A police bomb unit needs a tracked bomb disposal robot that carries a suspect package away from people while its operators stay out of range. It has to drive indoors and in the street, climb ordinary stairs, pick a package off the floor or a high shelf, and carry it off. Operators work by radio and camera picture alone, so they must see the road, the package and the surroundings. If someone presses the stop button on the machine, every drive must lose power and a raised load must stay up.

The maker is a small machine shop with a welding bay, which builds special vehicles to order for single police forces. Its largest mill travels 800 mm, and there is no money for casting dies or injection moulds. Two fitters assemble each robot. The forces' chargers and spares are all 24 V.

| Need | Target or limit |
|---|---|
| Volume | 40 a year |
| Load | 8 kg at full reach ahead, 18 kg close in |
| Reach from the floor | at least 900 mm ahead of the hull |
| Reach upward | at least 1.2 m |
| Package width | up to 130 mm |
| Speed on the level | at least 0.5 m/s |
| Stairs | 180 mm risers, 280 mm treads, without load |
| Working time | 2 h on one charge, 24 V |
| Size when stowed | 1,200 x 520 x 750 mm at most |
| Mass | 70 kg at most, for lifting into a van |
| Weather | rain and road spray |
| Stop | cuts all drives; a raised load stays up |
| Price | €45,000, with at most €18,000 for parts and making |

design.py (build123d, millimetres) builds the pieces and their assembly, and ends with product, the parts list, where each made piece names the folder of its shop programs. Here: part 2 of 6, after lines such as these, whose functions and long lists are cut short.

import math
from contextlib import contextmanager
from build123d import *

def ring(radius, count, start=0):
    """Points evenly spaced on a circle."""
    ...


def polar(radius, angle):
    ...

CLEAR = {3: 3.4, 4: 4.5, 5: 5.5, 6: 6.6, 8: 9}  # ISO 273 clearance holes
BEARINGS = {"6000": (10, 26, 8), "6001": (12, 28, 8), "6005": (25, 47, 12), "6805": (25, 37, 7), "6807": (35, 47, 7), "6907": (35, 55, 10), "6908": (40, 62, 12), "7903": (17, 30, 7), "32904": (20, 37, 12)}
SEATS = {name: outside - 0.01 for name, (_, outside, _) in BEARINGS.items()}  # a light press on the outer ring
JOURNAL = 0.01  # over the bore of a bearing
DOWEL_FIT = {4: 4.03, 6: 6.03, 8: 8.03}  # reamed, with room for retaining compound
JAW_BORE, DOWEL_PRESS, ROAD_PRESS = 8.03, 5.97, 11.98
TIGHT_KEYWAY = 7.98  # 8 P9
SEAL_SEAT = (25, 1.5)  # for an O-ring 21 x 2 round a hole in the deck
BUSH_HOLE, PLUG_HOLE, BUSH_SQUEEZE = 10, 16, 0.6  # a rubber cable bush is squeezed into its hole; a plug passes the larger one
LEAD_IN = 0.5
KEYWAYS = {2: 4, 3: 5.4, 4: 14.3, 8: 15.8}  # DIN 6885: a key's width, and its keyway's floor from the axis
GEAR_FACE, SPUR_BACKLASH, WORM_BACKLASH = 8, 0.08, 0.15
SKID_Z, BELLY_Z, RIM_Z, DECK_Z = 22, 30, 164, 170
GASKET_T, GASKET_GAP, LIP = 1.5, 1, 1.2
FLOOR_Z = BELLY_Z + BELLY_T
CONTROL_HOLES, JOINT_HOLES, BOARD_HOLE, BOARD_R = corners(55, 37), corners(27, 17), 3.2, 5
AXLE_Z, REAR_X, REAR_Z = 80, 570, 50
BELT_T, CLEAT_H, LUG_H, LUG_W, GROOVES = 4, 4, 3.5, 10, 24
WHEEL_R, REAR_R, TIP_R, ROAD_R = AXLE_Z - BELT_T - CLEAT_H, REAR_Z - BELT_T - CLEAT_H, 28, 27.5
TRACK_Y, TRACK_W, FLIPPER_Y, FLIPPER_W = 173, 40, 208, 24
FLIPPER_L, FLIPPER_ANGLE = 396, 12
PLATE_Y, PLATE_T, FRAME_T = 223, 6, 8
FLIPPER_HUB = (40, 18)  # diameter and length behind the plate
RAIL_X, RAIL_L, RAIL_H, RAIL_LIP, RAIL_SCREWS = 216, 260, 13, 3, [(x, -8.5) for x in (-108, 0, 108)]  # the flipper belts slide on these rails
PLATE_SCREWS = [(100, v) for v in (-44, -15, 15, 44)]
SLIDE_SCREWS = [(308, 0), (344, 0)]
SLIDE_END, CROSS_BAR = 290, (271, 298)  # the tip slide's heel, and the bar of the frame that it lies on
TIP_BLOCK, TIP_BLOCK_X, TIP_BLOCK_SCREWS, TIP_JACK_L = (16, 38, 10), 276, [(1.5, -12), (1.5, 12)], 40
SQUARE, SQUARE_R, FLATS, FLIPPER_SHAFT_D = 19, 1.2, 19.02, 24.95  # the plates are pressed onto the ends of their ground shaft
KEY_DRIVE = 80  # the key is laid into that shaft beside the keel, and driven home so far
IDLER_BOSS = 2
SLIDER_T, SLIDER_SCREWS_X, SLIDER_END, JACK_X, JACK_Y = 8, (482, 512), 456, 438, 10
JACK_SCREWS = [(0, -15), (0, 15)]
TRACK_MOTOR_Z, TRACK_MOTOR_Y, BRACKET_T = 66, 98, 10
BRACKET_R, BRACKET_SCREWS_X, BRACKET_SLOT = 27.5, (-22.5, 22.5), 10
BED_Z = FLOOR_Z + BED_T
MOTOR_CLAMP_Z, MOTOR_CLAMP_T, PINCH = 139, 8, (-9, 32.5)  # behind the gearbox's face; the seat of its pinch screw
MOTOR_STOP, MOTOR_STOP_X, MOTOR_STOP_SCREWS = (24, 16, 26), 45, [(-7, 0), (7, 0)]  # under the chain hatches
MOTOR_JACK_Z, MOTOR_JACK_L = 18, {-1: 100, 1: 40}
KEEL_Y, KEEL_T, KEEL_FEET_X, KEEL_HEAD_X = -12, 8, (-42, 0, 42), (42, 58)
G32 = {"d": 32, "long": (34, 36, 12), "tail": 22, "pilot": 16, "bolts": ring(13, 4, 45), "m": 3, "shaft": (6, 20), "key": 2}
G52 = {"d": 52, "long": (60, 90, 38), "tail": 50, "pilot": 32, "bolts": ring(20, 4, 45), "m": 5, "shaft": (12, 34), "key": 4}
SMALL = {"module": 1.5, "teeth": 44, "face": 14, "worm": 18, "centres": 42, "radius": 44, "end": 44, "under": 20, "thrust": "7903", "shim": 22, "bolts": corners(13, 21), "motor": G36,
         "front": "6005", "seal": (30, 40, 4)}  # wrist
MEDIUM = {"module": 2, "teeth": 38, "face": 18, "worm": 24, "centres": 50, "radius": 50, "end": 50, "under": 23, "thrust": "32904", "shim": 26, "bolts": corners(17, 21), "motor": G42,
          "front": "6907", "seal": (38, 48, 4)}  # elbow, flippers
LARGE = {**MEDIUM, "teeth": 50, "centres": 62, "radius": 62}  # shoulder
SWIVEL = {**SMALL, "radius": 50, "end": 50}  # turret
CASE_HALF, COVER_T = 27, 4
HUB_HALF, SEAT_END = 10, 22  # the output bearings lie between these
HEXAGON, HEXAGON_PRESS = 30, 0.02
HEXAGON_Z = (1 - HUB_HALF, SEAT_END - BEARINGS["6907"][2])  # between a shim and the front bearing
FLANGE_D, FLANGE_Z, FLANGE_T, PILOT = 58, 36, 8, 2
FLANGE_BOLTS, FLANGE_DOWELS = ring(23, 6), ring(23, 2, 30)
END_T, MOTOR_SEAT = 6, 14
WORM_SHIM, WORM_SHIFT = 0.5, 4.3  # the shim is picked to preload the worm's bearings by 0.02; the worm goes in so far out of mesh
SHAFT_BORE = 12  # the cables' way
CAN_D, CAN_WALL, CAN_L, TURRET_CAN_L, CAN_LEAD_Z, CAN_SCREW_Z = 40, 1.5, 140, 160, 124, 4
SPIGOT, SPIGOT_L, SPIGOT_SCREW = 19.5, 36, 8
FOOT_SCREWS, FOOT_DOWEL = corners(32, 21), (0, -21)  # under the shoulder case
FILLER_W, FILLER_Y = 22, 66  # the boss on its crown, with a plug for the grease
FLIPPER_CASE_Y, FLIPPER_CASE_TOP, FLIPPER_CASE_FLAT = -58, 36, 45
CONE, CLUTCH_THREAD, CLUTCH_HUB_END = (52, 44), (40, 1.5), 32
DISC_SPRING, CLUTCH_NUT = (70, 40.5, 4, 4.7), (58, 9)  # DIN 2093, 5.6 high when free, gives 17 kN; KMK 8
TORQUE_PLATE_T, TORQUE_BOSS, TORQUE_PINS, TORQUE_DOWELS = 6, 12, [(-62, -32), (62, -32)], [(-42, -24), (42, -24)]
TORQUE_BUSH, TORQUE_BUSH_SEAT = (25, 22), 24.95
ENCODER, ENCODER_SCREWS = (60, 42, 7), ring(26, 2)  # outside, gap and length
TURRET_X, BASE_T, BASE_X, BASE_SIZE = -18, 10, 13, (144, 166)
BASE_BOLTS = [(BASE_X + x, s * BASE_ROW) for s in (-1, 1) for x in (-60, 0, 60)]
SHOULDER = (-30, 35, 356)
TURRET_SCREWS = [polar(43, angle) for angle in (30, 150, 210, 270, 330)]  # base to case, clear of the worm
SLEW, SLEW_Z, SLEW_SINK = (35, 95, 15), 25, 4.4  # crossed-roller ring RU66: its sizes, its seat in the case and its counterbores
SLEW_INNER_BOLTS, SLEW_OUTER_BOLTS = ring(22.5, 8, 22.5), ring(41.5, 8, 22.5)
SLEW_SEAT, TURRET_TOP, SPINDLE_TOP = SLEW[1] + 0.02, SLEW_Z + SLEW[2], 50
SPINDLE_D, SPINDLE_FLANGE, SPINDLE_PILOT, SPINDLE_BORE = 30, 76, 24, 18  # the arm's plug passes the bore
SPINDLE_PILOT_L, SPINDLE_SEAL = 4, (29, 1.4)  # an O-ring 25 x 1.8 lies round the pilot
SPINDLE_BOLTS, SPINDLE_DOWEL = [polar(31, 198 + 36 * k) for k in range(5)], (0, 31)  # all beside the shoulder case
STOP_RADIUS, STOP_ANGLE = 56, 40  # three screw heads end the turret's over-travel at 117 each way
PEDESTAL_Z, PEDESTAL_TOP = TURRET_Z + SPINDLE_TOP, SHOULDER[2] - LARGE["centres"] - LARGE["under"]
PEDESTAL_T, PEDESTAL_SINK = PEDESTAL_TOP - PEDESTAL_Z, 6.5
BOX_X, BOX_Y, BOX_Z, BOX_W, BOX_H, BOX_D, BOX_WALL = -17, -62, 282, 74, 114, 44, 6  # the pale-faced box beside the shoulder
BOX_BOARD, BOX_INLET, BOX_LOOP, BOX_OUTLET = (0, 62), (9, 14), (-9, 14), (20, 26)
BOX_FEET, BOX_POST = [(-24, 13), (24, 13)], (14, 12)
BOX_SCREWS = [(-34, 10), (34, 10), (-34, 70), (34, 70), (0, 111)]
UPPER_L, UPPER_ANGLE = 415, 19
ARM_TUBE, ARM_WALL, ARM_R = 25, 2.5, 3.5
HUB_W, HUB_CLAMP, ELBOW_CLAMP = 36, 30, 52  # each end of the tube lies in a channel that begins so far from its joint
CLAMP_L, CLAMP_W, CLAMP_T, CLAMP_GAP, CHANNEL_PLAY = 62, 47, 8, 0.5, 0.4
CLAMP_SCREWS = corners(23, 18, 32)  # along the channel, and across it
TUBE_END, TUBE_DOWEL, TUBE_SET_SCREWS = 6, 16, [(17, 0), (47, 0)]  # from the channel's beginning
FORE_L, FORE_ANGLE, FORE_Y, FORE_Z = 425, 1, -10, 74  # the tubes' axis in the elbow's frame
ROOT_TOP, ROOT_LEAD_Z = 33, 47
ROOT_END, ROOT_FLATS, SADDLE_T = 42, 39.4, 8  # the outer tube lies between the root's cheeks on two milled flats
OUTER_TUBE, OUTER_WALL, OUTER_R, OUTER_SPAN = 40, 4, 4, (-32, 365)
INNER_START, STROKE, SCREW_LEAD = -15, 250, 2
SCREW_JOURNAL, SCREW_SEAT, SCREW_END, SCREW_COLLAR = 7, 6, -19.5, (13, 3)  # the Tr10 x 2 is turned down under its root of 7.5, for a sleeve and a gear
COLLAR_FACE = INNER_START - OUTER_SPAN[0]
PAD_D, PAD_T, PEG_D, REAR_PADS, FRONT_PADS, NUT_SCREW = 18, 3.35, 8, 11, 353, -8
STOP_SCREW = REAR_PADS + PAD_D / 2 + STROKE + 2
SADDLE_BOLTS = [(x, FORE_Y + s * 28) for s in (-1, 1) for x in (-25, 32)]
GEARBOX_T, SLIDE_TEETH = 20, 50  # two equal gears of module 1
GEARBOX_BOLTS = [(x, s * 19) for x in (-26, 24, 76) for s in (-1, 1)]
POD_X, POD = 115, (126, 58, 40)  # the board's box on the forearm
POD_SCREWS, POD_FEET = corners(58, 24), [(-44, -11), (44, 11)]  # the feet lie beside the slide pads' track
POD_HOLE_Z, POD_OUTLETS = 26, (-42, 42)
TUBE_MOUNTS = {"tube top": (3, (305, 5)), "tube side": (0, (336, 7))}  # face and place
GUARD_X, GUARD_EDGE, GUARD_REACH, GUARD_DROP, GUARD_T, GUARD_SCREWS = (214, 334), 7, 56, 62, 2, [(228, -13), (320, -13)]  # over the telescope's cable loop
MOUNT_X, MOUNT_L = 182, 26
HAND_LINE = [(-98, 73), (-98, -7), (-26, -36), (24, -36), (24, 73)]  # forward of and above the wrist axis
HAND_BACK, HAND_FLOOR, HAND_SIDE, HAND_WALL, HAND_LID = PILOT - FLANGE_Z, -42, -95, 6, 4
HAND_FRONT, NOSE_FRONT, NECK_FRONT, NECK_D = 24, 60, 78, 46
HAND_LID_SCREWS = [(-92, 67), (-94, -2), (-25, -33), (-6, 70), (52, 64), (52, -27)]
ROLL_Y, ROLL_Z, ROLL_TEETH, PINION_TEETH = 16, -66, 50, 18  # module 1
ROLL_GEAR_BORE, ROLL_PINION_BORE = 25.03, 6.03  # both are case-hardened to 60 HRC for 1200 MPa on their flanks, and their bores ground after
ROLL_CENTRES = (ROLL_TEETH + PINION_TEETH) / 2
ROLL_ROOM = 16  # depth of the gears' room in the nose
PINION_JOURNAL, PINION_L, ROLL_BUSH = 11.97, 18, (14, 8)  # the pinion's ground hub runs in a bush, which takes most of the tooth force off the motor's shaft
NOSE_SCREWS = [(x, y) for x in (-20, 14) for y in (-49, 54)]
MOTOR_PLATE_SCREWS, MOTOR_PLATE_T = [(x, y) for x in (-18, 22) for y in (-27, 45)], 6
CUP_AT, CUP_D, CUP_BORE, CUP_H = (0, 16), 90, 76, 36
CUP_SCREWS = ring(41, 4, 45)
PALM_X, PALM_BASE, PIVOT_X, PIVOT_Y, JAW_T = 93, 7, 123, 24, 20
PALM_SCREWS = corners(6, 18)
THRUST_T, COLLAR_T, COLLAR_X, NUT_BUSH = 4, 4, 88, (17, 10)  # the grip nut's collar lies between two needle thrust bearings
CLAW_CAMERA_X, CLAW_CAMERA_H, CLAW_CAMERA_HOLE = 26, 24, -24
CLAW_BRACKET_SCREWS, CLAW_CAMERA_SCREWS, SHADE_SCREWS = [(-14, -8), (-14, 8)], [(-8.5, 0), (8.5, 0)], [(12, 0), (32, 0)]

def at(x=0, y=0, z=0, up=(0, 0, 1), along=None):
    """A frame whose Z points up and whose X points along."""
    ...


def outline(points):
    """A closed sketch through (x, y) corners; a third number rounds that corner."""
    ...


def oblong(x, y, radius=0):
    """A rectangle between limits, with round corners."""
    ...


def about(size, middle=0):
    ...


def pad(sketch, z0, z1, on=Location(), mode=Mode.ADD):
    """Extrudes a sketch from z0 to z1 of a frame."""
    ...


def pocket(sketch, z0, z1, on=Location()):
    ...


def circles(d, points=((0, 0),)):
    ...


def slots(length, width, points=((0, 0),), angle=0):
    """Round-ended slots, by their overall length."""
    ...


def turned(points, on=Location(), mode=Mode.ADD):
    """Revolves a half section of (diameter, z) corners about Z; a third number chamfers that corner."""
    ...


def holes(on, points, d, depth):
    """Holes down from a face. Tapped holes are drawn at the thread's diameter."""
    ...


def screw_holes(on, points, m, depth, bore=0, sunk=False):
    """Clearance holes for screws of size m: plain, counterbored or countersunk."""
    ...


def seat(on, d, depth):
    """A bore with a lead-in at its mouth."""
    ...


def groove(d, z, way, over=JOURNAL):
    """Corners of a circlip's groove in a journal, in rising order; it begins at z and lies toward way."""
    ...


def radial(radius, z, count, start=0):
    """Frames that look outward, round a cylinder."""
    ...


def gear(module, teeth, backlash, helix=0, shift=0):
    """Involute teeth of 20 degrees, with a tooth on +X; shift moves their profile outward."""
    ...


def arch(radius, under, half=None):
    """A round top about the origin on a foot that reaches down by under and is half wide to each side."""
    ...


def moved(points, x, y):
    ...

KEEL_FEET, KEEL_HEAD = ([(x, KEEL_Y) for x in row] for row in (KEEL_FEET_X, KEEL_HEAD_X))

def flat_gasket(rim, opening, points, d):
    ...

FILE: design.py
def make_tension_slider():
    end = SLIDER_END - REAR_X
    with BuildPart() as slider:
        pad(outline([(end, -16, 2), (16, -16, 15), (16, 16, 15), (end, 16, 2)]), 0, SLIDER_T)
        pad(oblong((end, end + 12), (-16, 16), 2), SLIDER_T, 18)  # the jack screw bears on this
        pocket(slots(20, CLEAR[6], [(x - REAR_X, 0) for x in SLIDER_SCREWS_X]), 0, SLIDER_T)
        pad(circles(24), SLIDER_T, SLIDER_T + IDLER_BOSS)
        pocket(circles(8), 0, SLIDER_T + IDLER_BOSS)
    return slider.part


def make_jack_block():
    with BuildPart() as block:
        pad(oblong(about(16), about(44), 3), 0, 2 * JACK_Y)
        screw_holes(at(z=2 * JACK_Y), JACK_SCREWS, 5, 2 * JACK_Y, bore=7.5)
        holes(at(8, 0, JACK_Y, (1, 0, 0)), [(0, 0)], 8, 16)
    return block.part


def motor_foot(thick):
    """A plate round a track motor's axis, which stands on the motor bed."""
    under = TRACK_MOTOR_Z - BED_Z
    pad(arch(BRACKET_R, under), 0, thick)
    holes(at(0, -under, thick / 2, (0, -1, 0)), [(x, 0) for x in BRACKET_SCREWS_X], 5, 10.5)


def make_motor_bracket():
    with BuildPart() as bracket:
        motor_foot(BRACKET_T)
        seat(at(up=(0, 0, -1)), G52["pilot"] + 0.1, 2.5)
        holes(at(z=BRACKET_T), [(0, 0)], 20, BRACKET_T)
        screw_holes(at(z=BRACKET_T), G52["bolts"], 5, BRACKET_T)
    return bracket.part


def pinch_face():
    return at(*PINCH, MOTOR_CLAMP_T / 2, (-1, 0, 0))


def make_motor_clamp():  # a slit ring that carries a track motor's far end
    lugs, top = -2 * PINCH[0], PINCH[1] + 4.5
    with BuildPart() as clamp:
        motor_foot(MOTOR_CLAMP_T)
        pad(oblong(about(lugs), (0, top), 1), 0, MOTOR_CLAMP_T)
        pocket(circles(G52["d"] - 1), 0, MOTOR_CLAMP_T)
        pocket(oblong(about(2), (0, top)), 0, MOTOR_CLAMP_T)
        screw_holes(pinch_face(), [(0, 0)], 4, lugs / 2)
        holes(pinch_face(), [(0, 0)], 4, lugs)
    return clamp.part


def make_motor_stop():  # its jack screw tensions a chain, and takes the chain's pull
    long, wide, high = MOTOR_STOP
    with BuildPart() as block:
        pad(oblong(about(long), about(wide), 2), 0, high)
        holes(at(up=(0, 0, -1)), MOTOR_STOP_SCREWS, 5, 12.5)
        holes(at(long / 2, 0, MOTOR_JACK_Z, (1, 0, 0)), [(0, 0)], 6, long)
    return block.part


def make_flipper_shaft():
    end = PLATE_Y + PLATE_T - 0.5
    with BuildPart() as shaft:
        pad(circles(FLIPPER_SHAFT_D), -end, end, at(up=(1, 0, 0)))
        for side in (-1, 1):
            for angle in range(0, 360, 90):
                pocket(oblong(sorted((side * (PLATE_Y - FLIPPER_HUB[1]), side * end)), (FLATS / 2, 15)), -15, 15, Rot(angle, 0, 0))
            holes(at(side * end, 0, 0, (side, 0, 0)), [(0, 0)], 6, 18)
        pocket(slots(50 + KEY_DRIVE, TIGHT_KEYWAY, [(-FLIPPER_CASE_Y - KEY_DRIVE / 2, 0)]), 8.5, 15)  # DIN 6885 key 8 x 7 x 50
    return shaft.part


def flipper_plate(bore):
    with BuildPart() as plate:
        pad(outline([(-24, -18, 16), (96, -57, 10), (114, -55, 4), (114, 55, 4), (96, 57, 10), (-24, 18, 16)]), 0, PLATE_T)
        pad(circles(FLIPPER_HUB[0]), -FLIPPER_HUB[1], 0)
        pocket(bore, -FLIPPER_HUB[1], PLATE_T)
        screw_holes(at(z=PLATE_T), PLATE_SCREWS, 6, PLATE_T)
    return plate.part


def make_flipper_plate():
    return flipper_plate(oblong(about(SQUARE), about(SQUARE), SQUARE_R))


FLIPPER_TAPER = math.asin((WHEEL_R - TIP_R) / FLIPPER_L)


def belt_line(x):
    """How far the inside of a flipper's belt is from its middle."""
    return WHEEL_R / math.cos(FLIPPER_TAPER) - x * math.tan(FLIPPER_TAPER)


def rail_frames():
    """On the flipper's two edges, with Y toward the belt."""
    return [Location((RAIL_X, s * (belt_line(RAIL_X) - 0.3), 0), 90 - s * (90 + math.degrees(FLIPPER_TAPER))) for s in (1, -1)]


def make_flipper_frame():
    edge = lambda x: belt_line(x) - 0.35 - RAIL_LIP
    chord, bar = RAIL_H - RAIL_LIP, 10
    with BuildPart() as frame:
        upper = [(84, edge(84), 4), (345, edge(345), 3), (345, edge(345) - chord, 3), (CROSS_BAR[1], edge(CROSS_BAR[1]) - chord, 4), (CROSS_BAR[1], bar, 4), (358, bar, 4)]
        pad(outline(upper + [(x, -y, r) for x, y, r in upper[::-1]]), -FRAME_T, 0)
        pocket(outline([(x, s * (edge(x) - chord), 5) for x, s in ((172, -1), (CROSS_BAR[0], -1), (CROSS_BAR[0], 1), (172, 1))]), -FRAME_T, 0)
        for s in (-1, 1):
            pocket(outline([(120, s * 5, 5), (160, s * 5, 5), (160, s * (edge(160) - chord), 5), (120, s * (edge(120) - chord), 5)]), -FRAME_T, 0)
        holes(at(), PLATE_SCREWS + SLIDE_SCREWS, 6, FRAME_T)
        holes(at(TIP_BLOCK_X), TIP_BLOCK_SCREWS, 5, FRAME_T)
        for rail in rail_frames():
            holes(rail, RAIL_SCREWS, 4, FRAME_T)
    return frame.part


RAIL_MIDDLE = FLIPPER_Y - PLATE_Y


def make_slide_rail():
    """Backs the whole width of a flipper's belt, and guides its lugs in a groove."""
    half = RAIL_L / 2
    with BuildPart() as rail:
        pad(outline([(-half, -RAIL_H), (half, -RAIL_H), (half, -1.5), (half - 10, 0), (10 - half, 0), (-half, -1.5)]), *about(FLIPPER_W, RAIL_MIDDLE))
        pocket(oblong((-half, half), (-RAIL_H, -RAIL_LIP)), -FRAME_T, 0)
        pocket(oblong((-half, half), (-LUG_H - 0.3, 0)), *about(LUG_W + 2, RAIL_MIDDLE))
        screw_holes(at(z=-FRAME_T), RAIL_SCREWS, 4, FLIPPER_W)
    return rail.part


def make_tip_slide():
    heel = SLIDE_END - FLIPPER_L
    with BuildPart() as slide:
        pad(outline([(heel, -11, 2), (13, -11, 10), (13, 11, 10), (heel, 11, 2)]), 0, PLATE_T)
        pad(oblong((heel, heel + 6), (-11, 11), 2), PLATE_T, TIP_BLOCK[2])  # the jack screw bears on this
        pocket(slots(18, CLEAR[6], moved(SLIDE_SCREWS, -FLIPPER_L, 0)), 0, PLATE_T)
        pad(circles(20), -IDLER_BOSS, 0)
        holes(at(z=PLATE_T), [(0, 0)], 8, PLATE_T + IDLER_BOSS)
    return slide.part


def make_tip_block():  # its jack screw tensions a flipper's belt, and takes a blow on the tip
    long, wide, high = TIP_BLOCK
    with BuildPart() as block:
        pad(oblong(about(long), about(wide), 2), 0, high)
        screw_holes(at(z=high), TIP_BLOCK_SCREWS, 5, high, sunk=True)
        holes(at(long / 2, 0, high / 2, (1, 0, 0)), [(0, 0)], 6, long)
    return block.part


# ================================================================ worm joints
def wheel_room(size):
    """The diameter of a case's bore."""
    return size["module"] * (size["teeth"] + 4)


def cover_screws(size):
    return ring(size["radius"] / 2 + wheel_room(size) / 4, 6)


def end_face(size, side):
    """A face of the case where the worm's bore comes out."""
    return at(side * size["end"], -size["centres"], 0, (side, 0, 0))


def case_outline(size):
    return arch(size["radius"], size["centres"] + size["under"], size["end"])


def open_face(out=0):
    """The side of a case that its cover closes."""
    return at(z=-CASE_HALF - out, up=(0, 0, -1))


def gear_room(size):
    """What each case has inside: room for the wheel, and the bore for the worm and its bearings."""
    seat(open_face(), wheel_room(size), CASE_HALF + HUB_HALF)
    for side in (-1, 1):
        seat(end_face(size, side), SEATS[size["thrust"]], size["end"])  # 7903 or 32904
        holes(end_face(size, side), size["bolts"], 4, 8)


def output_bore(size):
    """The seats of an arm joint's shaft, and the holes for its cover."""
    seat(at(z=HUB_HALF, up=(0, 0, -1)), SEATS[size["front"]], SEAT_END - HUB_HALF)  # 6005 or 6907
    seat(at(z=CASE_HALF), size["seal"][1], CASE_HALF - SEAT_END)  # lip seal
    holes(open_face(), cover_screws(size), 4, 8)


TURRET_STOPS = [polar(STOP_RADIUS, angle) for angle in (-STOP_ANGLE, 180 + STOP_ANGLE)]


def make_base_case():
    with BuildPart() as case:
        pad(case_outline(SWIVEL), -CASE_HALF, TURRET_TOP)
        gear_room(SWIVEL)
        holes(open_face(), TURRET_SCREWS, 6, 12)
        seat(at(z=TURRET_TOP), SLEW_SEAT, SLEW[2])  # RU66
        holes(at(z=SLEW_Z), [(0, 0)], wheel_room(SWIVEL), SLEW_Z - HUB_HALF)
        holes(at(z=SLEW_Z), SLEW_OUTER_BOLTS, 4, 9)
        holes(at(z=TURRET_TOP), TURRET_STOPS, 8, 14)
    return case.part


def make_arm_case():
    """The wrist's. Two screws draw its spigot into a corner of the inner tube, and epoxy fills the rest."""
    corner = ARM_TUBE / 2 - ARM_WALL
    with BuildPart() as case:
        pad(case_outline(SMALL), -CASE_HALF, CASE_HALF)
        pad(outline([(0, 0), (SMALL["end"], 0), (SMALL["end"], SMALL["radius"] * math.tan(math.radians(20))), polar(SMALL["radius"], 40)]), -CASE_HALF, CASE_HALF)
        gear_room(SMALL)
        output_bore(SMALL)
        pad(oblong((corner - SPIGOT, corner), (corner - SPIGOT, corner), 2), SMALL["end"], SMALL["end"] + SPIGOT_L, at(up=(1, 0, 0)))
        for face in tube_faces(2 * corner, SMALL["end"] + SPIGOT_SCREW)[::3]:
            holes(face, [(0, 0)], 5, SPIGOT)
    return case.part


def clamp_seat(start, y=ARM_TUBE / 2):
    """At the beginning of a channel for the upper arm: X along the tube, Z out of the channel."""
    return at(start, y, 0, (0, 1, 0))


def tube_channel(start, on=Location()):
    """A dowel in its floor sets the arm's length, and two set screws hold the tube against one cheek"""
    top = on * clamp_seat(start)
    pocket(oblong((0, CLAMP_L), about(2 * CASE_HALF)), -CLAMP_GAP, CLAMP_T, top)
    pocket(oblong((0, 2 * CLAMP_L), (-ARM_TUBE / 2 - CHANNEL_PLAY, ARM_TUBE / 2), 5.5), -ARM_TUBE, 0, top)
    holes(top, CLAMP_SCREWS, 6, 14)
    holes(top, [(TUBE_DOWEL, 0)], DOWEL_PRESS, (ARM_TUBE + HUB_W) / 2)
    holes(on * at(start, 0, CLAMP_W / 2), TUBE_SET_SCREWS, 5, CLAMP_W / 2)


def make_elbow_case():
    mouth = ELBOW_CLAMP + CLAMP_L
    with BuildPart() as case:
        with BuildSketch() as side:
            add(case_outline(MEDIUM))
            add(oblong((0, mouth), about(HUB_W)))
            fillet([v for v in side.vertices() if 0 < v.X < mouth and abs(abs(v.Y) - HUB_W / 2) < 0.01], 9)
        extrude(amount=CASE_HALF, both=True)
        for z in (-CASE_HALF, CLAMP_W / 2):
            pocket(oblong((ELBOW_CLAMP, mouth), about(2 * HUB_W)), z, z + CASE_HALF - CLAMP_W / 2)
        gear_room(MEDIUM)
        output_bore(MEDIUM)
        tube_channel(ELBOW_CLAMP)
    return case.part


def make_shoulder_case():
    under = LARGE["centres"] + LARGE["under"]
    with BuildPart() as case:
        with BuildSketch() as side:
            add(case_outline(LARGE))
            add(outline([(-FILLER_W / 2, FILLER_Y, 3), (-FILLER_W, FILLER_Y - 11), (FILLER_W, FILLER_Y - 11), (FILLER_W / 2, FILLER_Y, 3)]))
            fillet([v for v in side.vertices() if abs(v.Y) > 1 and math.hypot(v.X, v.Y) < LARGE["radius"] + 0.01], 9)
        extrude(amount=CASE_HALF, both=True)
        holes(at(0, FILLER_Y, 0, (0, 1, 0)), [(0, 0)], BUSH_HOLE, FILLER_Y - wheel_room(LARGE) / 2 + 1)
        gear_room(LARGE)
        output_bore(LARGE)
        sole = at(0, -under, 0, (0, -1, 0))
        holes(sole, FOOT_SCREWS, 6, 14.5)
        holes(sole, [FOOT_DOWEL], DOWEL_FIT[6], 9)
    return case.part


def make_flipper_case():
    with BuildPart() as case:
        pad(case_outline(MEDIUM), -CASE_HALF, CASE_HALF)
        pad(circles(68), CASE_HALF, FLIPPER_CASE_TOP)
        pocket(oblong(about(2 * MEDIUM["radius"]), (FLIPPER_CASE_FLAT, MEDIUM["radius"])), -CASE_HALF, CASE_HALF)  # clears the belly
        gear_room(MEDIUM)
        holes(open_face(), cover_screws(MEDIUM), 4, 8)
        holes(open_face(), [(x, -y) for x, y in TORQUE_DOWELS], DOWEL_PRESS, 10)
        pocket(circles(DISC_SPRING[0] + 3), HUB_HALF, HUB_HALF + 6)
        pocket(circles(CLUTCH_NUT[0] + 2), HUB_HALF, CLUTCH_HUB_END - 7)
        seat(at(z=CLUTCH_HUB_END - 7, up=(0, 0, -1)), SEATS["6807"], 7)  # 6807
        pocket(circles(43), CLUTCH_HUB_END, FLIPPER_CASE_TOP)
    return case.part


def bearing_spigot(size, hole, plate):
    """What a cover has inside: a spigot that enters the case and holds the second bearing, a 6005 or 6807."""
    pad(circles(wheel_room(size) - 0.06), -CASE_HALF, 3 - CASE_HALF)
    pad(circles(54), -CASE_HALF, -HUB_HALF - 1)
    seat(at(z=-HUB_HALF - 1), SEATS["6005"], SEAT_END - HUB_HALF - 1)
    holes(at(z=-SEAT_END), [(0, 0)], 43, CASE_HALF - SEAT_END)
    holes(at(z=-CASE_HALF), [(0, 0)], hole, plate)


def case_cover(size):
    with BuildPart() as cover:
        pad(circles(2 * size["radius"]), -CASE_HALF - COVER_T, -CASE_HALF)
        bearing_spigot(size, BUSH_HOLE, COVER_T)
        screw_holes(at(z=-CASE_HALF), cover_screws(size), 4, COVER_T)
    return cover.part


def make_arm_cover():
    return case_cover(SMALL)


def make_elbow_cover():
    return case_cover(MEDIUM)


def make_shoulder_cover():
    return case_cover(LARGE)


def make_turret_base():
    with BuildPart() as base:
        pad(oblong(about(BASE_SIZE[0], BASE_X), about(BASE_SIZE[1]), 11), -CASE_HALF - BASE_T, -CASE_HALF)
        pad(circles(wheel_room(SWIVEL) - 0.06), -CASE_HALF, 4 - CASE_HALF)
        seat(at(z=4 - CASE_HALF), 40, 4)  # lip seal
        holes(at(z=-CASE_HALF), [(0, 0)], SPINDLE_D + 3, 2)
        holes(open_face(BASE_T), [(0, 0)], 20, BASE_T)
        holes(open_face(BASE_T), [(0, 0)], *SEAL_SEAT)
        screw_holes(open_face(BASE_T) * Rot(0, 0, 180), TURRET_SCREWS, 6, BASE_T, sunk=True)
        screw_holes(at(z=-CASE_HALF), BASE_BOLTS, 8, BASE_T)
        screw_holes(at(-TURRET_X, 0, -CASE_HALF), KEEL_HEAD, 5, BASE_T)
    return base.part


def make_torque_plate():  # closes the flipper gear case, and holds it against turning
    radius, face = MEDIUM["radius"], -CASE_HALF - TORQUE_PLATE_T
    x, y = TORQUE_PINS[1]
    with BuildPart() as plate:
        right = [(x + 13, y - 13, 12), (x + 13, y + 6, 12), (radius + 2, 4, 12), (28, FLIPPER_CASE_FLAT, 6)]
        pad(outline(right + [(-a, b, r) for a, b, r in right[::-1]]), face, -CASE_HALF)
        pad(circles(20, TORQUE_PINS), -CASE_HALF - TORQUE_BOSS, face)
        bearing_spigot(MEDIUM, 43, TORQUE_PLATE_T)
        inside = at(z=-CASE_HALF)
        screw_holes(inside, cover_screws(MEDIUM), 4, TORQUE_PLATE_T)
        holes(inside, TORQUE_DOWELS, DOWEL_FIT[6], TORQUE_PLATE_T)
        holes(inside, TORQUE_PINS, 8, TORQUE_BOSS)
        holes(open_face(TORQUE_PLATE_T), ENCODER_SCREWS, 3, 6)
    return plate.part


def make_keel():  # stands between belly and deck, under the turret; its origin is on the front axle
    top, bottom = RIM_Z - AXLE_Z, FLOOR_Z - AXLE_Z
    with BuildPart() as keel:
        pad(outline([(52, bottom, 3), (52, -2, 10), (79, 20, 10), (79, top, 3), (25, top, 3), (-5, 49, 10), (-79, 49, 10), (-79, 20, 10), (-52, -2, 10), (-52, bottom, 3)]), 0, KEEL_T)
        holes(at(z=KEEL_T), [(0, 0)], 50, KEEL_T)
        holes(at(z=KEEL_T), [(x, -y) for x, y in TORQUE_PINS], TORQUE_BUSH_SEAT, KEEL_T)
        holes(at(0, top, KEEL_T / 2, (0, 1, 0)), [(x, 0) for x in KEEL_HEAD_X], 5, 15)
        holes(at(0, bottom, KEEL_T / 2, (0, -1, 0)), [(x, 0) for x in KEEL_FEET_X], 5, 13)
    return keel.part


HUB_BACK = -CASE_HALF - TORQUE_PLATE_T - ENCODER[2]
HUB_THREAD = (HUB_HALF + 2.5, CLUTCH_HUB_END - 8)


def make_clutch_hub():  # keyed to the flipper shaft; it runs in two 6807
    (large, small), nut, journal = CONE, CLUTCH_THREAD[0], 35 + JOURNAL
    with BuildPart() as hub:
        turned([(25, HUB_BACK, LEAD_IN), (journal, HUB_BACK, LEAD_IN), (journal, 7 - SEAT_END), (38, 7 - SEAT_END), (38, -HUB_HALF), (large, -HUB_HALF),
                (small + (large - small) / (2 * HUB_HALF), HUB_HALF - 1), (37.6, HUB_HALF - 1), (37.6, HUB_THREAD[0]), (nut, HUB_THREAD[0]), (nut, HUB_THREAD[1], 1), (37.6, HUB_THREAD[1]),
                (37.6, CLUTCH_HUB_END - 7), (journal, CLUTCH_HUB_END - 7), (journal, CLUTCH_HUB_END, LEAD_IN), (25, CLUTCH_HUB_END, LEAD_IN)])
        pocket(oblong((0, KEYWAYS[8]), about(TIGHT_KEYWAY)), HUB_BACK, CLUTCH_HUB_END)  # DIN 6885 key 8 x 7
    return hub.part


def make_turret_spindle():
    end = -CASE_HALF - 1
    with BuildPart() as spindle:
        turned([(SPINDLE_BORE, end, 1), (SPINDLE_D - 0.02, end, LEAD_IN), *groove(SPINDLE_D, -HUB_HALF, -1, -0.02), (SPINDLE_D - 0.02, HUB_HALF), (SLEW[0] - 0.02, HUB_HALF, LEAD_IN),
                (SLEW[0] - 0.02, TURRET_TOP), (56, TURRET_TOP), (56, TURRET_TOP + 1), (SPINDLE_FLANGE, TURRET_TOP + 1, 0.5), (SPINDLE_FLANGE, SPINDLE_TOP, 0.5),
                (SPINDLE_PILOT - 0.05, SPINDLE_TOP), (SPINDLE_PILOT - 0.05, SPINDLE_TOP + SPINDLE_PILOT_L, LEAD_IN), (SPINDLE_BORE, SPINDLE_TOP + SPINDLE_PILOT_L, 1)])
        top = at(z=SPINDLE_TOP)
        screw_holes(top, SLEW_INNER_BOLTS, 4, SPINDLE_TOP - TURRET_TOP, bore=SLEW_SINK)
        holes(top, SPINDLE_BOLTS, 6, SPINDLE_TOP - TURRET_TOP)
        holes(top, [SPINDLE_DOWEL], DOWEL_FIT[6], SPINDLE_TOP - TURRET_TOP)
        pocket(slots(18, 8, angle=90), -4, 1, radial(SPINDLE_D / 2, 0, 1)[0])  # DIN 6885 key 8 x 7
    return spindle.part

def flanged_shaft(size, steps=()):
    """An arm joint's hollow shaft; steps are the corners of its section between the two bearings."""
    back, under, sealed = 1 - CASE_HALF, FLANGE_Z - FLANGE_T, size["seal"][0]
    turned([(SHAFT_BORE, back, 1), (25 + JOURNAL, back, LEAD_IN), *groove(25, -SEAT_END, -1), *steps, (BEARINGS[size["front"]][0] + JOURNAL, SEAT_END), (sealed, SEAT_END, LEAD_IN), (sealed, under),
            (FLANGE_D - 0.05, under, 0.5), (FLANGE_D - 0.05, FLANGE_Z, 0.5), (SHAFT_BORE, FLANGE_Z, 2)])
    holes(at(z=FLANGE_Z), FLANGE_BOLTS, 6, FLANGE_T)
    holes(at(z=FLANGE_Z), FLANGE_DOWELS, DOWEL_FIT[6], FLANGE_T)


def make_joint_shaft():  # the wrist's
    with BuildPart() as shaft:
        flanged_shaft(SMALL)
        for face in radial(12.5, HUB_HALF - 21, 2):  # the square-ended keys slide in from the end
            pocket(slots(50, 8, angle=90), -4, 1, face)
    return shaft.part


def make_shoulder_shaft():  # also on the elbow
    journal = BEARINGS["6907"][0] + JOURNAL
    with BuildPart() as shaft:
        flanged_shaft(LARGE, [(25 + JOURNAL, HEXAGON_Z[0]), (journal, HEXAGON_Z[0])])
        with BuildSketch(mode=Mode.PRIVATE) as flats:
            Circle(journal)
            add(hexagon(HEXAGON + HEXAGON_PRESS), mode=Mode.SUBTRACT)
        pocket(flats.sketch, *HEXAGON_Z)
    return shaft.part


def end_outline(size):
    return oblong(about(2 * size["under"]), about(2 * CASE_HALF), 4)


def worm_cap(size):
    outside = BEARINGS[size["thrust"]][1]
    with BuildPart() as cap:
        pad(end_outline(size), 0, END_T)
        seat(at(up=(0, 0, -1)), outside + 0.05, PILOT + WORM_SHIM)  # centres on the bearing
        holes(at(up=(0, 0, -1)), [(0, 0)], outside - 5, PILOT + 1)
        screw_holes(at(z=END_T), size["bolts"], 4, END_T, sunk=True)
    return cap.part


def make_worm_cap():
    return worm_cap(SMALL)


def make_large_worm_cap():
    return worm_cap(LARGE)


def motor_flange(size, canned):
    motor, outside = size["motor"], BEARINGS[size["thrust"]][1]
    with BuildPart() as flange:
        pad(end_outline(size), 0, END_T if canned else MOTOR_SEAT)
        if canned:
            pad(circles(CAN_D - 2 * CAN_WALL - 0.2), END_T, MOTOR_SEAT)
            for face in radial(CAN_D / 2 - CAN_WALL, END_T + CAN_SCREW_Z, 2, 90):
                holes(face, [(0, 0)], 3, 13)
        under = at(up=(0, 0, -1))
        holes(under, [(0, 0)], outside + 0.05, PILOT)
        holes(under, [(0, 0)], outside - 5, PILOT + 1)
        holes(under, [(0, 0)], motor["shaft"][0] + 6, MOTOR_SEAT)
        seat(at(z=MOTOR_SEAT), motor["pilot"] + 0.1, 2.2)
        screw_holes(under, motor["bolts"], motor["m"], MOTOR_SEAT, bore=7)
        screw_holes(at(z=MOTOR_SEAT), size["bolts"], 4, MOTOR_SEAT, bore=MOTOR_SEAT - END_T)
    return flange.part


def make_motor_flange():
    return motor_flange(SMALL, True)


def make_shoulder_motor_flange():  # also on the elbow and the flipper drive
    return motor_flange(LARGE, False)


def motor_can(length):
    with BuildPart() as can:
        turned([(CAN_D - 2 * CAN_WALL, 0), (CAN_D, 0), (CAN_D, length), (CAN_D - 2 * CAN_WALL, length)])
        for face in radial(CAN_D / 2, CAN_SCREW_Z, 2, 90):
            screw_holes(face, [(0, 0)], 3, 3)
        holes(at(0, CAN_D / 2, CAN_LEAD_Z, (0, 1, 0)), [(0, 0)], BUSH_HOLE, 4)
    return can.part


def make_motor_can():
    return motor_can(CAN_L)


def make_turret_can():  # also on the wrist
    return motor_can(TURRET_CAN_L)


def make_can_plug():
    with BuildPart() as plug:
        turned([(0, -6), (CAN_D - 2 * CAN_WALL - 0.2, -6, LEAD_IN), (CAN_D - 2 * CAN_WALL - 0.2, 0), (CAN_D, 0), (CAN_D, 2, 0.8), (0, 2)])
    return plug.part


# ================================================================ turret and upper arm
def make_pedestal():
    """Its origin is the middle of the turret spindle's flange. The shoulder box hangs on its two posts."""
    x, y = SHOULDER[0] - TURRET_X, SHOULDER[1]
    front, rear, box, far = x - LARGE["end"], x + LARGE["end"], BOX_X - TURRET_X, y + CASE_HALF
    with BuildPart() as pedestal:
        pad(outline([(front, far, 4), (front, 0, 10), (-rear, -24, 20), (-rear, BOX_Y, 4), (rear, BOX_Y, 4), (rear, far, 4)]), 0, PEDESTAL_T)
        for a, b in BOX_FEET:
            pad(oblong(about(BOX_POST[0], box + a), (BOX_Y, BOX_Y + BOX_POST[1])), PEDESTAL_T, BOX_Z - PEDESTAL_Z + b + 7)
        holes(at(box, BOX_Y, BOX_Z - PEDESTAL_Z, (0, -1, 0)), BOX_FEET, 5, BOX_POST[1])
        top, under = at(z=PEDESTAL_T), at(up=(0, 0, -1))
        holes(under, [(0, 0)], SPINDLE_PILOT, PEDESTAL_T - 6)
        holes(under, [(0, 0)], *SPINDLE_SEAL)
        holes(top, [(0, 0)], BUSH_HOLE, PEDESTAL_T)
        pocket(circles(DOWEL_FIT[6], [SPINDLE_DOWEL]), 0, 8)
        screw_holes(top, SPINDLE_BOLTS, 6, PEDESTAL_T, bore=PEDESTAL_SINK)
        screw_holes(at(x, y, 0, (0, 0, -1)), FOOT_SCREWS, 6, PEDESTAL_T, bore=PEDESTAL_SINK)
        holes(top, [(x + FOOT_DOWEL[0], y - FOOT_DOWEL[1])], DOWEL_PRESS, 8)
        holes(top, [(0, -STOP_RADIUS)], 8, PEDESTAL_T)
    return pedestal.part


def box_outline(inset=0):
    with BuildSketch(mode=Mode.PRIVATE) as sketch:
        add(arch(BOX_W / 2 - inset, BOX_H - BOX_W / 2 - inset).moved(Pos(0, BOX_H - BOX_W / 2)))
        if inset:
            fillet(sketch.vertices().group_by(Axis.Y)[0], 5.5)
    return sketch.sketch


def box_side():
    return at(BOX_W / 2, *BOX_OUTLET, (1, 0, 0))


def make_shoulder_box():
    with BuildPart() as box:
        pad(box_outline(), 0, BOX_D + GASKET_GAP)
        pocket(box_outline(LIP), BOX_D, BOX_D + GASKET_GAP)
        pocket(box_outline(BOX_WALL), BOX_WALL, BOX_D)
        holes(at(z=BOX_D), BOX_SCREWS, 3, 8)
        holes(at(*BOX_BOARD, BOX_WALL, along=(0, 1, 0)), JOINT_HOLES, 3, BOX_WALL)
        holes(at(z=BOX_WALL), [BOX_INLET, BOX_LOOP], BUSH_HOLE, BOX_WALL)
        holes(box_side(), [(0, 0)], BUSH_HOLE, BOX_WALL)
        screw_holes(at(z=BOX_WALL), BOX_FEET, 5, BOX_WALL)
    return box.part


def make_shoulder_box_lid():
    with BuildPart() as lid:
        pad(box_outline(), 0, 2)
        screw_holes(at(z=2), BOX_SCREWS, 3, 2)
    return lid.part


def make_shoulder_box_gasket():
    notches = [(x + math.copysign(1.5, x), y) if x else (x, y + 1.5) for x, y in BOX_SCREWS]
    return flat_gasket(box_outline(LIP), box_outline(BOX_WALL), notches, 6.2)


def make_shoulder_hub():
    wide = about(CLAMP_W, HUB_W / 2)
    with BuildPart() as hub:
        with BuildSketch(mode=Mode.PRIVATE) as side:
            Circle(33)
            add(oblong((0, HUB_CLAMP + CLAMP_L), about(HUB_W)))
            fillet([v for v in side.vertices() if 20 < v.X < 30], 16)
        pad(side.sketch, *wide)
        for span in ((wide[0], 0), (HUB_W, wide[1])):
            pocket(oblong((-33, HUB_CLAMP), about(2 * HUB_W)), *span)
        holes(at(up=(0, 0, -1)), [(0, 0)], FLANGE_D, PILOT)
        screw_holes(at(z=HUB_W) * Rot(0, 0, 30), FLANGE_BOLTS, 6, HUB_W, bore=HUB_W - PILOT - 12.5)
        pocket(circles(DOWEL_FIT[6], FLANGE_DOWELS), PILOT, PILOT + 9, Rot(0, 0, 30))
        seat(at(z=HUB_W), 26, HUB_W - 8)
        tube_channel(HUB_CLAMP, at(z=HUB_W / 2))
    return hub.part


def make_arm_clamp():
    with BuildPart() as plate:
        pad(oblong((2, CLAMP_L), about(CLAMP_W), 3), 0, CLAMP_T)
        screw_holes(at(z=CLAMP_T), CLAMP_SCREWS, 6, CLAMP_T)
    return plate.part


def square_tube(size, wall, radius, span):
    """A length of square tube along X."""
    pad(oblong(about(size), about(size), radius), *span, at(up=(1, 0, 0)))
    pocket(oblong(about(size - 2 * wall), about(size - 2 * wall), radius - wall), *span, at(up=(1, 0, 0)))


def tube_faces(size, x):
    """The four faces of a square tube: +Z, -Y, -Z, +Y."""
    return [Rot(90 * k, 0, 0) * at(x, 0, size / 2) for k in range(4)]


UPPER_SPAN = (HUB_CLAMP + TUBE_END, UPPER_L - ELBOW_CLAMP - TUBE_END)


def make_upper_arm():
    with BuildPart() as tube:
        square_tube(ARM_TUBE, ARM_WALL, ARM_R, UPPER_SPAN)
        screw_holes(tube_faces(ARM_TUBE, 0)[1], [(HUB_CLAMP + TUBE_DOWEL, 0), (UPPER_L - ELBOW_CLAMP - TUBE_DOWEL, 0)], 6, ARM_WALL)  # for the dowels
    return tube.part


# ================================================================ forearm; X runs forward from the elbow, Z away from its case
def gearbox_face():
    """The front face of the telescope's gear case: X across to the motor, Z forward."""
    return at(OUTER_SPAN[0], FORE_Y, FORE_Z, (1, 0, 0), (0, 0, 1))


def make_forearm_root():  # its cheeks carry the elbow's moment into the outer tube
    back, face = FLANGE_Z - PILOT, FORE_Z - OUTER_TUBE / 2
    with BuildPart() as root:
        pad(outline([(OUTER_SPAN[0], FORE_Y - 35, 3), (ROOT_END, FORE_Y - 35, 3), (ROOT_END, ROOT_TOP, 14), (OUTER_SPAN[0], ROOT_TOP, 12)]), back, FORE_Z)
        pocket(oblong((OUTER_SPAN[0], ROOT_END), about(ROOT_FLATS, FORE_Y)), face, FORE_Z)
        seat(at(z=back, up=(0, 0, -1)), FLANGE_D, PILOT)
        screw_holes(at(z=FORE_Z), FLANGE_BOLTS, 6, FORE_Z - back, bore=FORE_Z - FLANGE_Z - 5)
        pocket(circles(20), back, face - 1.5)
        holes(at(z=face), [(0, -2)], SHAFT_BORE, face - back)  # the cable is led round the corner through this, and the tube covers it
        pocket(circles(DOWEL_FIT[6], FLANGE_DOWELS), FLANGE_Z, FLANGE_Z + 9)
        holes(at(0, ROOT_TOP, ROOT_LEAD_Z, (0, 1, 0)), [(0, 0)], BUSH_HOLE, ROOT_TOP)
        holes(at(z=FORE_Z), SADDLE_BOLTS, 5, 12)
        holes(gearbox_face() * Rot(180, 0, 0), GEARBOX_BOLTS[:2], 4, 10)
    return root.part


def make_forearm_saddle():  # clamps the outer tube into the root
    roof = FORE_Z + OUTER_TUBE / 2
    with BuildPart() as saddle:
        pad(oblong((OUTER_SPAN[0], ROOT_END), about(70, FORE_Y), 3), FORE_Z + CLAMP_GAP, roof + SADDLE_T)
        pocket(oblong((OUTER_SPAN[0], ROOT_END), about(OUTER_TUBE, FORE_Y)), FORE_Z, roof)
        screw_holes(at(z=roof + SADDLE_T), SADDLE_BOLTS, 5, OUTER_TUBE, bore=SADDLE_T)
        holes(gearbox_face() * Rot(180, 0, 0), GEARBOX_BOLTS[2:4], 4, 10)
    return saddle.part


def make_outer_tube():
    with BuildPart() as tube:
        square_tube(OUTER_TUBE, OUTER_WALL, OUTER_R, OUTER_SPAN)
        for face in tube_faces(ROOT_FLATS - 0.02, 0)[1::2]:
            pocket(oblong((OUTER_SPAN[0], ROOT_END + 2), about(OUTER_TUBE)), 0, 1, face)
        for face in tube_faces(OUTER_TUBE, FRONT_PADS):
            holes(face, [(0, 0)], PEG_D, OUTER_WALL)
        holes(tube_faces(OUTER_TUBE, POD_X)[3], POD_FEET, 4, OUTER_WALL)
        holes(tube_faces(OUTER_TUBE, 0)[3], GUARD_SCREWS, 4, OUTER_WALL)
        for face, where in TUBE_MOUNTS.values():
            holes(tube_faces(OUTER_TUBE, 0)[face], [where], 4, OUTER_WALL)
        for face in tube_faces(OUTER_TUBE, STOP_SCREW)[::2]:
            holes(face, [(0, 0)], 4, OUTER_WALL)
    return tube.part


def make_loop_guard():
    top, t = OUTER_TUBE / 2, GUARD_T
    with BuildPart() as guard:
        with BuildSketch(Plane.YZ.offset(GUARD_X[0])):
            add(outline([(top, GUARD_EDGE), (top + t, GUARD_EDGE), (top + t, GUARD_REACH, 2 * t), (-GUARD_DROP, GUARD_REACH), (-GUARD_DROP, GUARD_REACH - t), (top, GUARD_REACH - t, t)]))
        extrude(amount=GUARD_X[1] - GUARD_X[0])
        screw_holes(tube_faces(OUTER_TUBE + 2 * t, 0)[3], GUARD_SCREWS, 4, t)
    return guard.part


def make_inner_tube():
    with BuildPart() as tube:
        square_tube(ARM_TUBE, ARM_WALL, ARM_R, (INNER_START, FORE_L - SMALL["end"]))
        for face in tube_faces(ARM_TUBE, REAR_PADS):
            holes(face, [(0, 0)], PEG_D, ARM_WALL)
        for face in tube_faces(ARM_TUBE, 0)[::2]:
            screw_holes(face, [(NUT_SCREW, 0)], 4, ARM_WALL)
        for face in tube_faces(ARM_TUBE, FORE_L - SMALL["end"] - SPIGOT_SCREW)[2:]:
            screw_holes(face, [(0, 0)], 5, ARM_WALL)
    return tube.part


def make_slide_pad():  # faced to suit each lot of tubes, for 0.15 of play a side
    with BuildPart() as button:
        turned([(0, -2.3), (PEG_D + 0.08, -2.3, 0.3), (PEG_D + 0.08, 0), (PAD_D, 0), (PAD_D, PAD_T, 0.5), (0, PAD_T)])
    return button.part


def gearbox_outline():
    return oblong((-32, SLIDE_TEETH + 32), about(62), 12)


def make_telescope_case():
    plug = COLLAR_FACE
    inside = OUTER_TUBE - 2 * OUTER_WALL - 0.2
    with BuildPart() as case:
        pad(gearbox_outline(), -GEARBOX_T, 0)
        pad(oblong(about(inside), about(inside), 2), 0, plug)
        with BuildSketch(Plane.XY.offset(-GEARBOX_T)) as room:
            add(circles(SLIDE_TEETH + 4, [(0, 0), (SLIDE_TEETH, 0)]))
            fillet([v for v in room.vertices() if abs(v.Y) > 1], 2)
        extrude(amount=13, mode=Mode.SUBTRACT)
        seat(at(z=-7, up=(0, 0, -1)), SEATS["6000"], 14)  # two 6000
        seat(at(z=plug), SEATS["6000"], 8)
        holes(at(z=plug), [(0, 0), (SLIDE_TEETH, 0)], 22, plug + 7)
        holes(at(SLIDE_TEETH), SMALL["bolts"], 4, 7)
        screw_holes(at(), GEARBOX_BOLTS[:4], 4, GEARBOX_T)
        holes(at(z=-GEARBOX_T, up=(0, 0, -1)), GEARBOX_BOLTS[4:], 4, 11)
    return case.part


def make_telescope_cover():
    with BuildPart() as cover:
        pad(gearbox_outline(), 0, 2)
        screw_holes(at(z=2), GEARBOX_BOLTS, 4, 2)
    return cover.part


def spur_gear(teeth, bore, key, hub):
    """Module 1; key is the keyway's width, hub its diameter and end."""
    with BuildPart() as wheel:
        pad(gear(1, teeth, SPUR_BACKLASH), 0, GEAR_FACE)
        pad(circles(hub[0]), GEAR_FACE, hub[1])
        seat(at(up=(0, 0, -1)), bore, hub[1])
        pocket(oblong((0, KEYWAYS[key]), about(key)), 0, hub[1])
    return wheel.part


def make_telescope_gear():
    return spur_gear(SLIDE_TEETH, 8.03, 3, (14, 15))


def make_lead_screw_gear():
    return spur_gear(SLIDE_TEETH, DOWEL_FIT[SCREW_SEAT], 2, (14, 15))


def make_screw_sleeve():  # the lead screw's journal for two 6000, and its thrust collar
    collar, top = SCREW_COLLAR[0], COLLAR_FACE + SCREW_COLLAR[1]
    with BuildPart() as sleeve:
        turned([(SCREW_JOURNAL, -1), (10 + JOURNAL, -1, 0.3), (10 + JOURNAL, COLLAR_FACE), (collar, COLLAR_FACE), (collar, top, 0.3), (SCREW_JOURNAL, top)])
    return sleeve.part


def pod_room(wall=5, radius=11):
    return oblong(about(POD[0] - 2 * wall), about(POD[1] - 2 * wall), radius)


def make_forearm_box():
    long, wide, high = POD
    with BuildPart() as box:
        pad(oblong(about(long), about(wide), 6), 0, high + GASKET_GAP)
        pocket(pod_room(LIP, 5.5), high, high + GASKET_GAP)
        pocket(pod_room(), 5, high)
        holes(at(z=high), POD_SCREWS, 3, 8)
        holes(at(z=5), JOINT_HOLES, 3, 5)
        screw_holes(at(z=5), POD_FEET, 4, 5)
        holes(at(-long / 2, 0, POD_HOLE_Z, (-1, 0, 0)), [(0, 0)], BUSH_HOLE, 6)
        holes(at(0, -wide / 2, POD_HOLE_Z, (0, -1, 0)), [(x, 0) for x in POD_OUTLETS], BUSH_HOLE, 6)
    return box.part


def make_forearm_box_lid():
    with BuildPart() as lid:
        pad(oblong(about(POD[0]), about(POD[1]), 6), 0, 2)
        screw_holes(at(z=2), POD_SCREWS, 3, 2)
    return lid.part


def make_forearm_box_gasket():
    return flat_gasket(pod_room(LIP, 5.5), pod_room(), POD_SCREWS, CLEAR[3])


def make_tube_wiper():
    with BuildPart() as wiper:
        pad(oblong(about(OUTER_TUBE), about(OUTER_TUBE), OUTER_R), 0, 3)
        pocket(oblong(about(ARM_TUBE - 0.4), about(ARM_TUBE - 0.4), ARM_R), 0, 3)  # presses on the inner tube
    return wiper.part


def make_tool_mount():
    """Slides over the outer tube; two knobs clamp it, and tools are bolted to its top."""
    with BuildPart() as mount:
        pad(oblong((-30, 26), (-26, 60), 6), 0, MOUNT_L)
        pocket(oblong(about(OUTER_TUBE + 0.2, -0.1), about(OUTER_TUBE + 0.2), 3.5), 0, MOUNT_L)
        holes(at(z=MOUNT_L), [(-2, 38)], 24, MOUNT_L)
        holes(at(-30, 0, MOUNT_L / 2, (-1, 0, 0)), [(-12, 0), (12, 0)], 6, 10)
        holes(at(-2, 60, MOUNT_L / 2, (0, 1, 0)), [(-18, 0), (18, 0)], 6, 12)
    return mount.part


# ================================================================ hand; pieces on the roll axis have Z along it, measured from the wrist axis
def roll_frame(x=0):
    return at(x, ROLL_Y, ROLL_Z, (1, 0, 0), (0, 0, -1))


def hand_top(x):
    return at(x, HAND_LINE[0][1], ROLL_Z, (0, 1, 0))


def hand_outline(front):
    return outline([*[(*p, 13) for p in HAND_LINE[:3]], *[(front, y) for _, y in HAND_LINE[3:]]])


def make_hand_body():
    with BuildPart() as body:
        pad(hand_outline(HAND_FRONT), HAND_SIDE, HAND_BACK)
        with BuildSketch(Plane.XY.offset(HAND_SIDE)):
            add(hand_outline(NOSE_FRONT))
            offset(amount=-HAND_WALL)
        extrude(amount=HAND_FLOOR - HAND_SIDE, mode=Mode.SUBTRACT)
        back = at(z=HAND_BACK)
        seat(back, FLANGE_D, PILOT)
        holes(back, [(0, 0)], 24, HAND_BACK - HAND_FLOOR)
        screw_holes(back, FLANGE_BOLTS[1:], 6, HAND_BACK - HAND_FLOOR)
        holes(back, [(-x, y) for x, y in FLANGE_DOWELS[:1]], DOWEL_FIT[6], HAND_BACK - HAND_FLOOR)
        pocket(circles(3, HAND_LID_SCREWS[:4]), HAND_SIDE, HAND_SIDE + 8)
        holes(roll_frame(HAND_FRONT), NOSE_SCREWS, 3, 10)
        holes(hand_top(CLAW_CAMERA_X), CLAW_BRACKET_SCREWS, 3, HAND_WALL)
        holes(hand_top(CLAW_CAMERA_HOLE), [(0, 18)], BUSH_HOLE, HAND_WALL)
    return body.part


def make_hand_lid():
    with BuildPart() as lid:
        pad(hand_outline(NOSE_FRONT), -HAND_LID, 0)
        screw_holes(at(), HAND_LID_SCREWS, 3, HAND_LID)
        holes(at(*CUP_AT), CUP_SCREWS, 3, HAND_LID)
        holes(at(*CUP_AT, along=(0, 1, 0)), JOINT_HOLES, 3, HAND_LID)
        pocket(oblong((-36, -16), about(34, CUP_AT[1]), 6), -HAND_LID, 0)  # for the wires
    return lid.part


def make_hand_cap():
    with BuildPart() as cap:
        turned([(CUP_BORE, 0), (CUP_D - 2 * LIP, 0), (CUP_D - 2 * LIP, -GASKET_GAP), (CUP_D, -GASKET_GAP), (CUP_D, CUP_H, 0.5), (0, CUP_H), (0, CUP_H - 2.5), (CUP_BORE, CUP_H - 2.5)])
        screw_holes(at(z=CUP_H), CUP_SCREWS, 3, CUP_H, sunk=True)
    return cap.part


def make_hand_cap_gasket():
    return flat_gasket(circles(CUP_D - 2 * LIP), circles(CUP_BORE), CUP_SCREWS, CLEAR[3])


def make_hand_nose():
    with BuildPart() as nose:
        pad(oblong((ROLL_Z - HAND_BACK, ROLL_Z - HAND_SIDE), (HAND_LINE[3][1] - ROLL_Y, HAND_LINE[4][1] - ROLL_Y)), HAND_FRONT, NOSE_FRONT)
        pad(circles(NECK_D), NOSE_FRONT, NECK_FRONT)
        with BuildSketch(Plane.XY.offset(HAND_FRONT)) as room:  # for the roll gears
            Circle(ROLL_TEETH / 2 + 2)
            add(circles(PINION_TEETH + 6, [(0, ROLL_CENTRES)]))
        extrude(amount=ROLL_ROOM, mode=Mode.SUBTRACT)
        pocket(oblong((ROLL_Z - HAND_BACK - 20, ROLL_Z + FLANGE_Z + 0.3), about(50, -ROLL_Y), 8), HAND_FRONT, HAND_FRONT + 6)  # clears the wrist's flange
        seat(at(0, ROLL_CENTRES, HAND_FRONT + ROLL_ROOM, (0, 0, -1)), *ROLL_BUSH)  # for a wrapped bush 12 x 14
        seat(at(z=HAND_FRONT + ROLL_ROOM, up=(0, 0, -1)), SEATS["6805"], 8)  # two 6805
        seat(at(z=NECK_FRONT), SEATS["6805"], 7)
        holes(at(z=NECK_FRONT), [(0, 0)], 34, NECK_FRONT - HAND_FRONT)
        for x, y in NOSE_SCREWS:  # the screws' heads lie in open notches
            pocket(slots(16, 8, [(x, y + math.copysign(4, y))], 90), NOSE_FRONT - 8, NOSE_FRONT)
        screw_holes(at(z=NOSE_FRONT), NOSE_SCREWS, 3, NOSE_FRONT - HAND_FRONT)
        pocket(circles(3, MOTOR_PLATE_SCREWS), HAND_FRONT, HAND_FRONT + 8)
        pocket(circles(3, HAND_LID_SCREWS[4:]), HAND_SIDE, HAND_SIDE + 8, roll_frame().inverse())
    return nose.part


def make_hand_motor_plate():
    with BuildPart() as plate:
        pad(oblong((-23, 27), (-33, 50), 3), -MOTOR_PLATE_T, 0)
        screw_holes(at(), MOTOR_PLATE_SCREWS, 3, MOTOR_PLATE_T)
        for y in (0, ROLL_CENTRES):
            holes(at(0, y), [(0, 0)], G32["pilot"] + 0.1, MOTOR_PLATE_T)
            screw_holes(at(0, y), G32["bolts"], 3, MOTOR_PLATE_T, sunk=True)
    return plate.part


GEARS_X = HAND_FRONT + 5


def make_roll_gear(bore=ROLL_GEAR_BORE):
    return spur_gear(ROLL_TEETH, bore, 4, (31, 12))


def make_roll_pinion(bore=ROLL_PINION_BORE, journal=PINION_JOURNAL):
    with BuildPart() as pinion:
        add(spur_gear(PINION_TEETH, bore, 2, (journal, PINION_L)))
        chamfer(pinion.edges().filter_by(GeomType.CIRCLE).filter_by(lambda edge: math.isclose(2 * edge.radius, journal)), LEAD_IN)  # the journal's end and its root
    return pinion.part


def make_claw_spindle():
    floor = COLLAR_X - THRUST_T
    with BuildPart() as spindle:
        turned([(16, GEARS_X - 3.5), (25 + JOURNAL, GEARS_X - 3.5, LEAD_IN), *groove(25, GEARS_X, -1), (25 + JOURNAL, NECK_FRONT), (28, NECK_FRONT), (28, NECK_FRONT + 1), (NECK_D, NECK_FRONT + 1, 0.5),
                (NECK_D, PALM_X, 0.5), (28.2, PALM_X, LEAD_IN), (28.2, floor), (NUT_BUSH[0], floor, LEAD_IN), (NUT_BUSH[0], floor - NUT_BUSH[1]), (16, floor - NUT_BUSH[1])])  # AXK 1528 and a bush
        holes(at(z=PALM_X), PALM_SCREWS, 4, PALM_X - NECK_FRONT)
        pocket(slots(10, 4, angle=90), -2.5, 1, at(12.5, 0, GEARS_X + 6, (1, 0, 0)))  # DIN 6885 key 4 x 4
    return spindle.part


NUT_FRONT = COLLAR_X + COLLAR_T + THRUST_T - 0.5
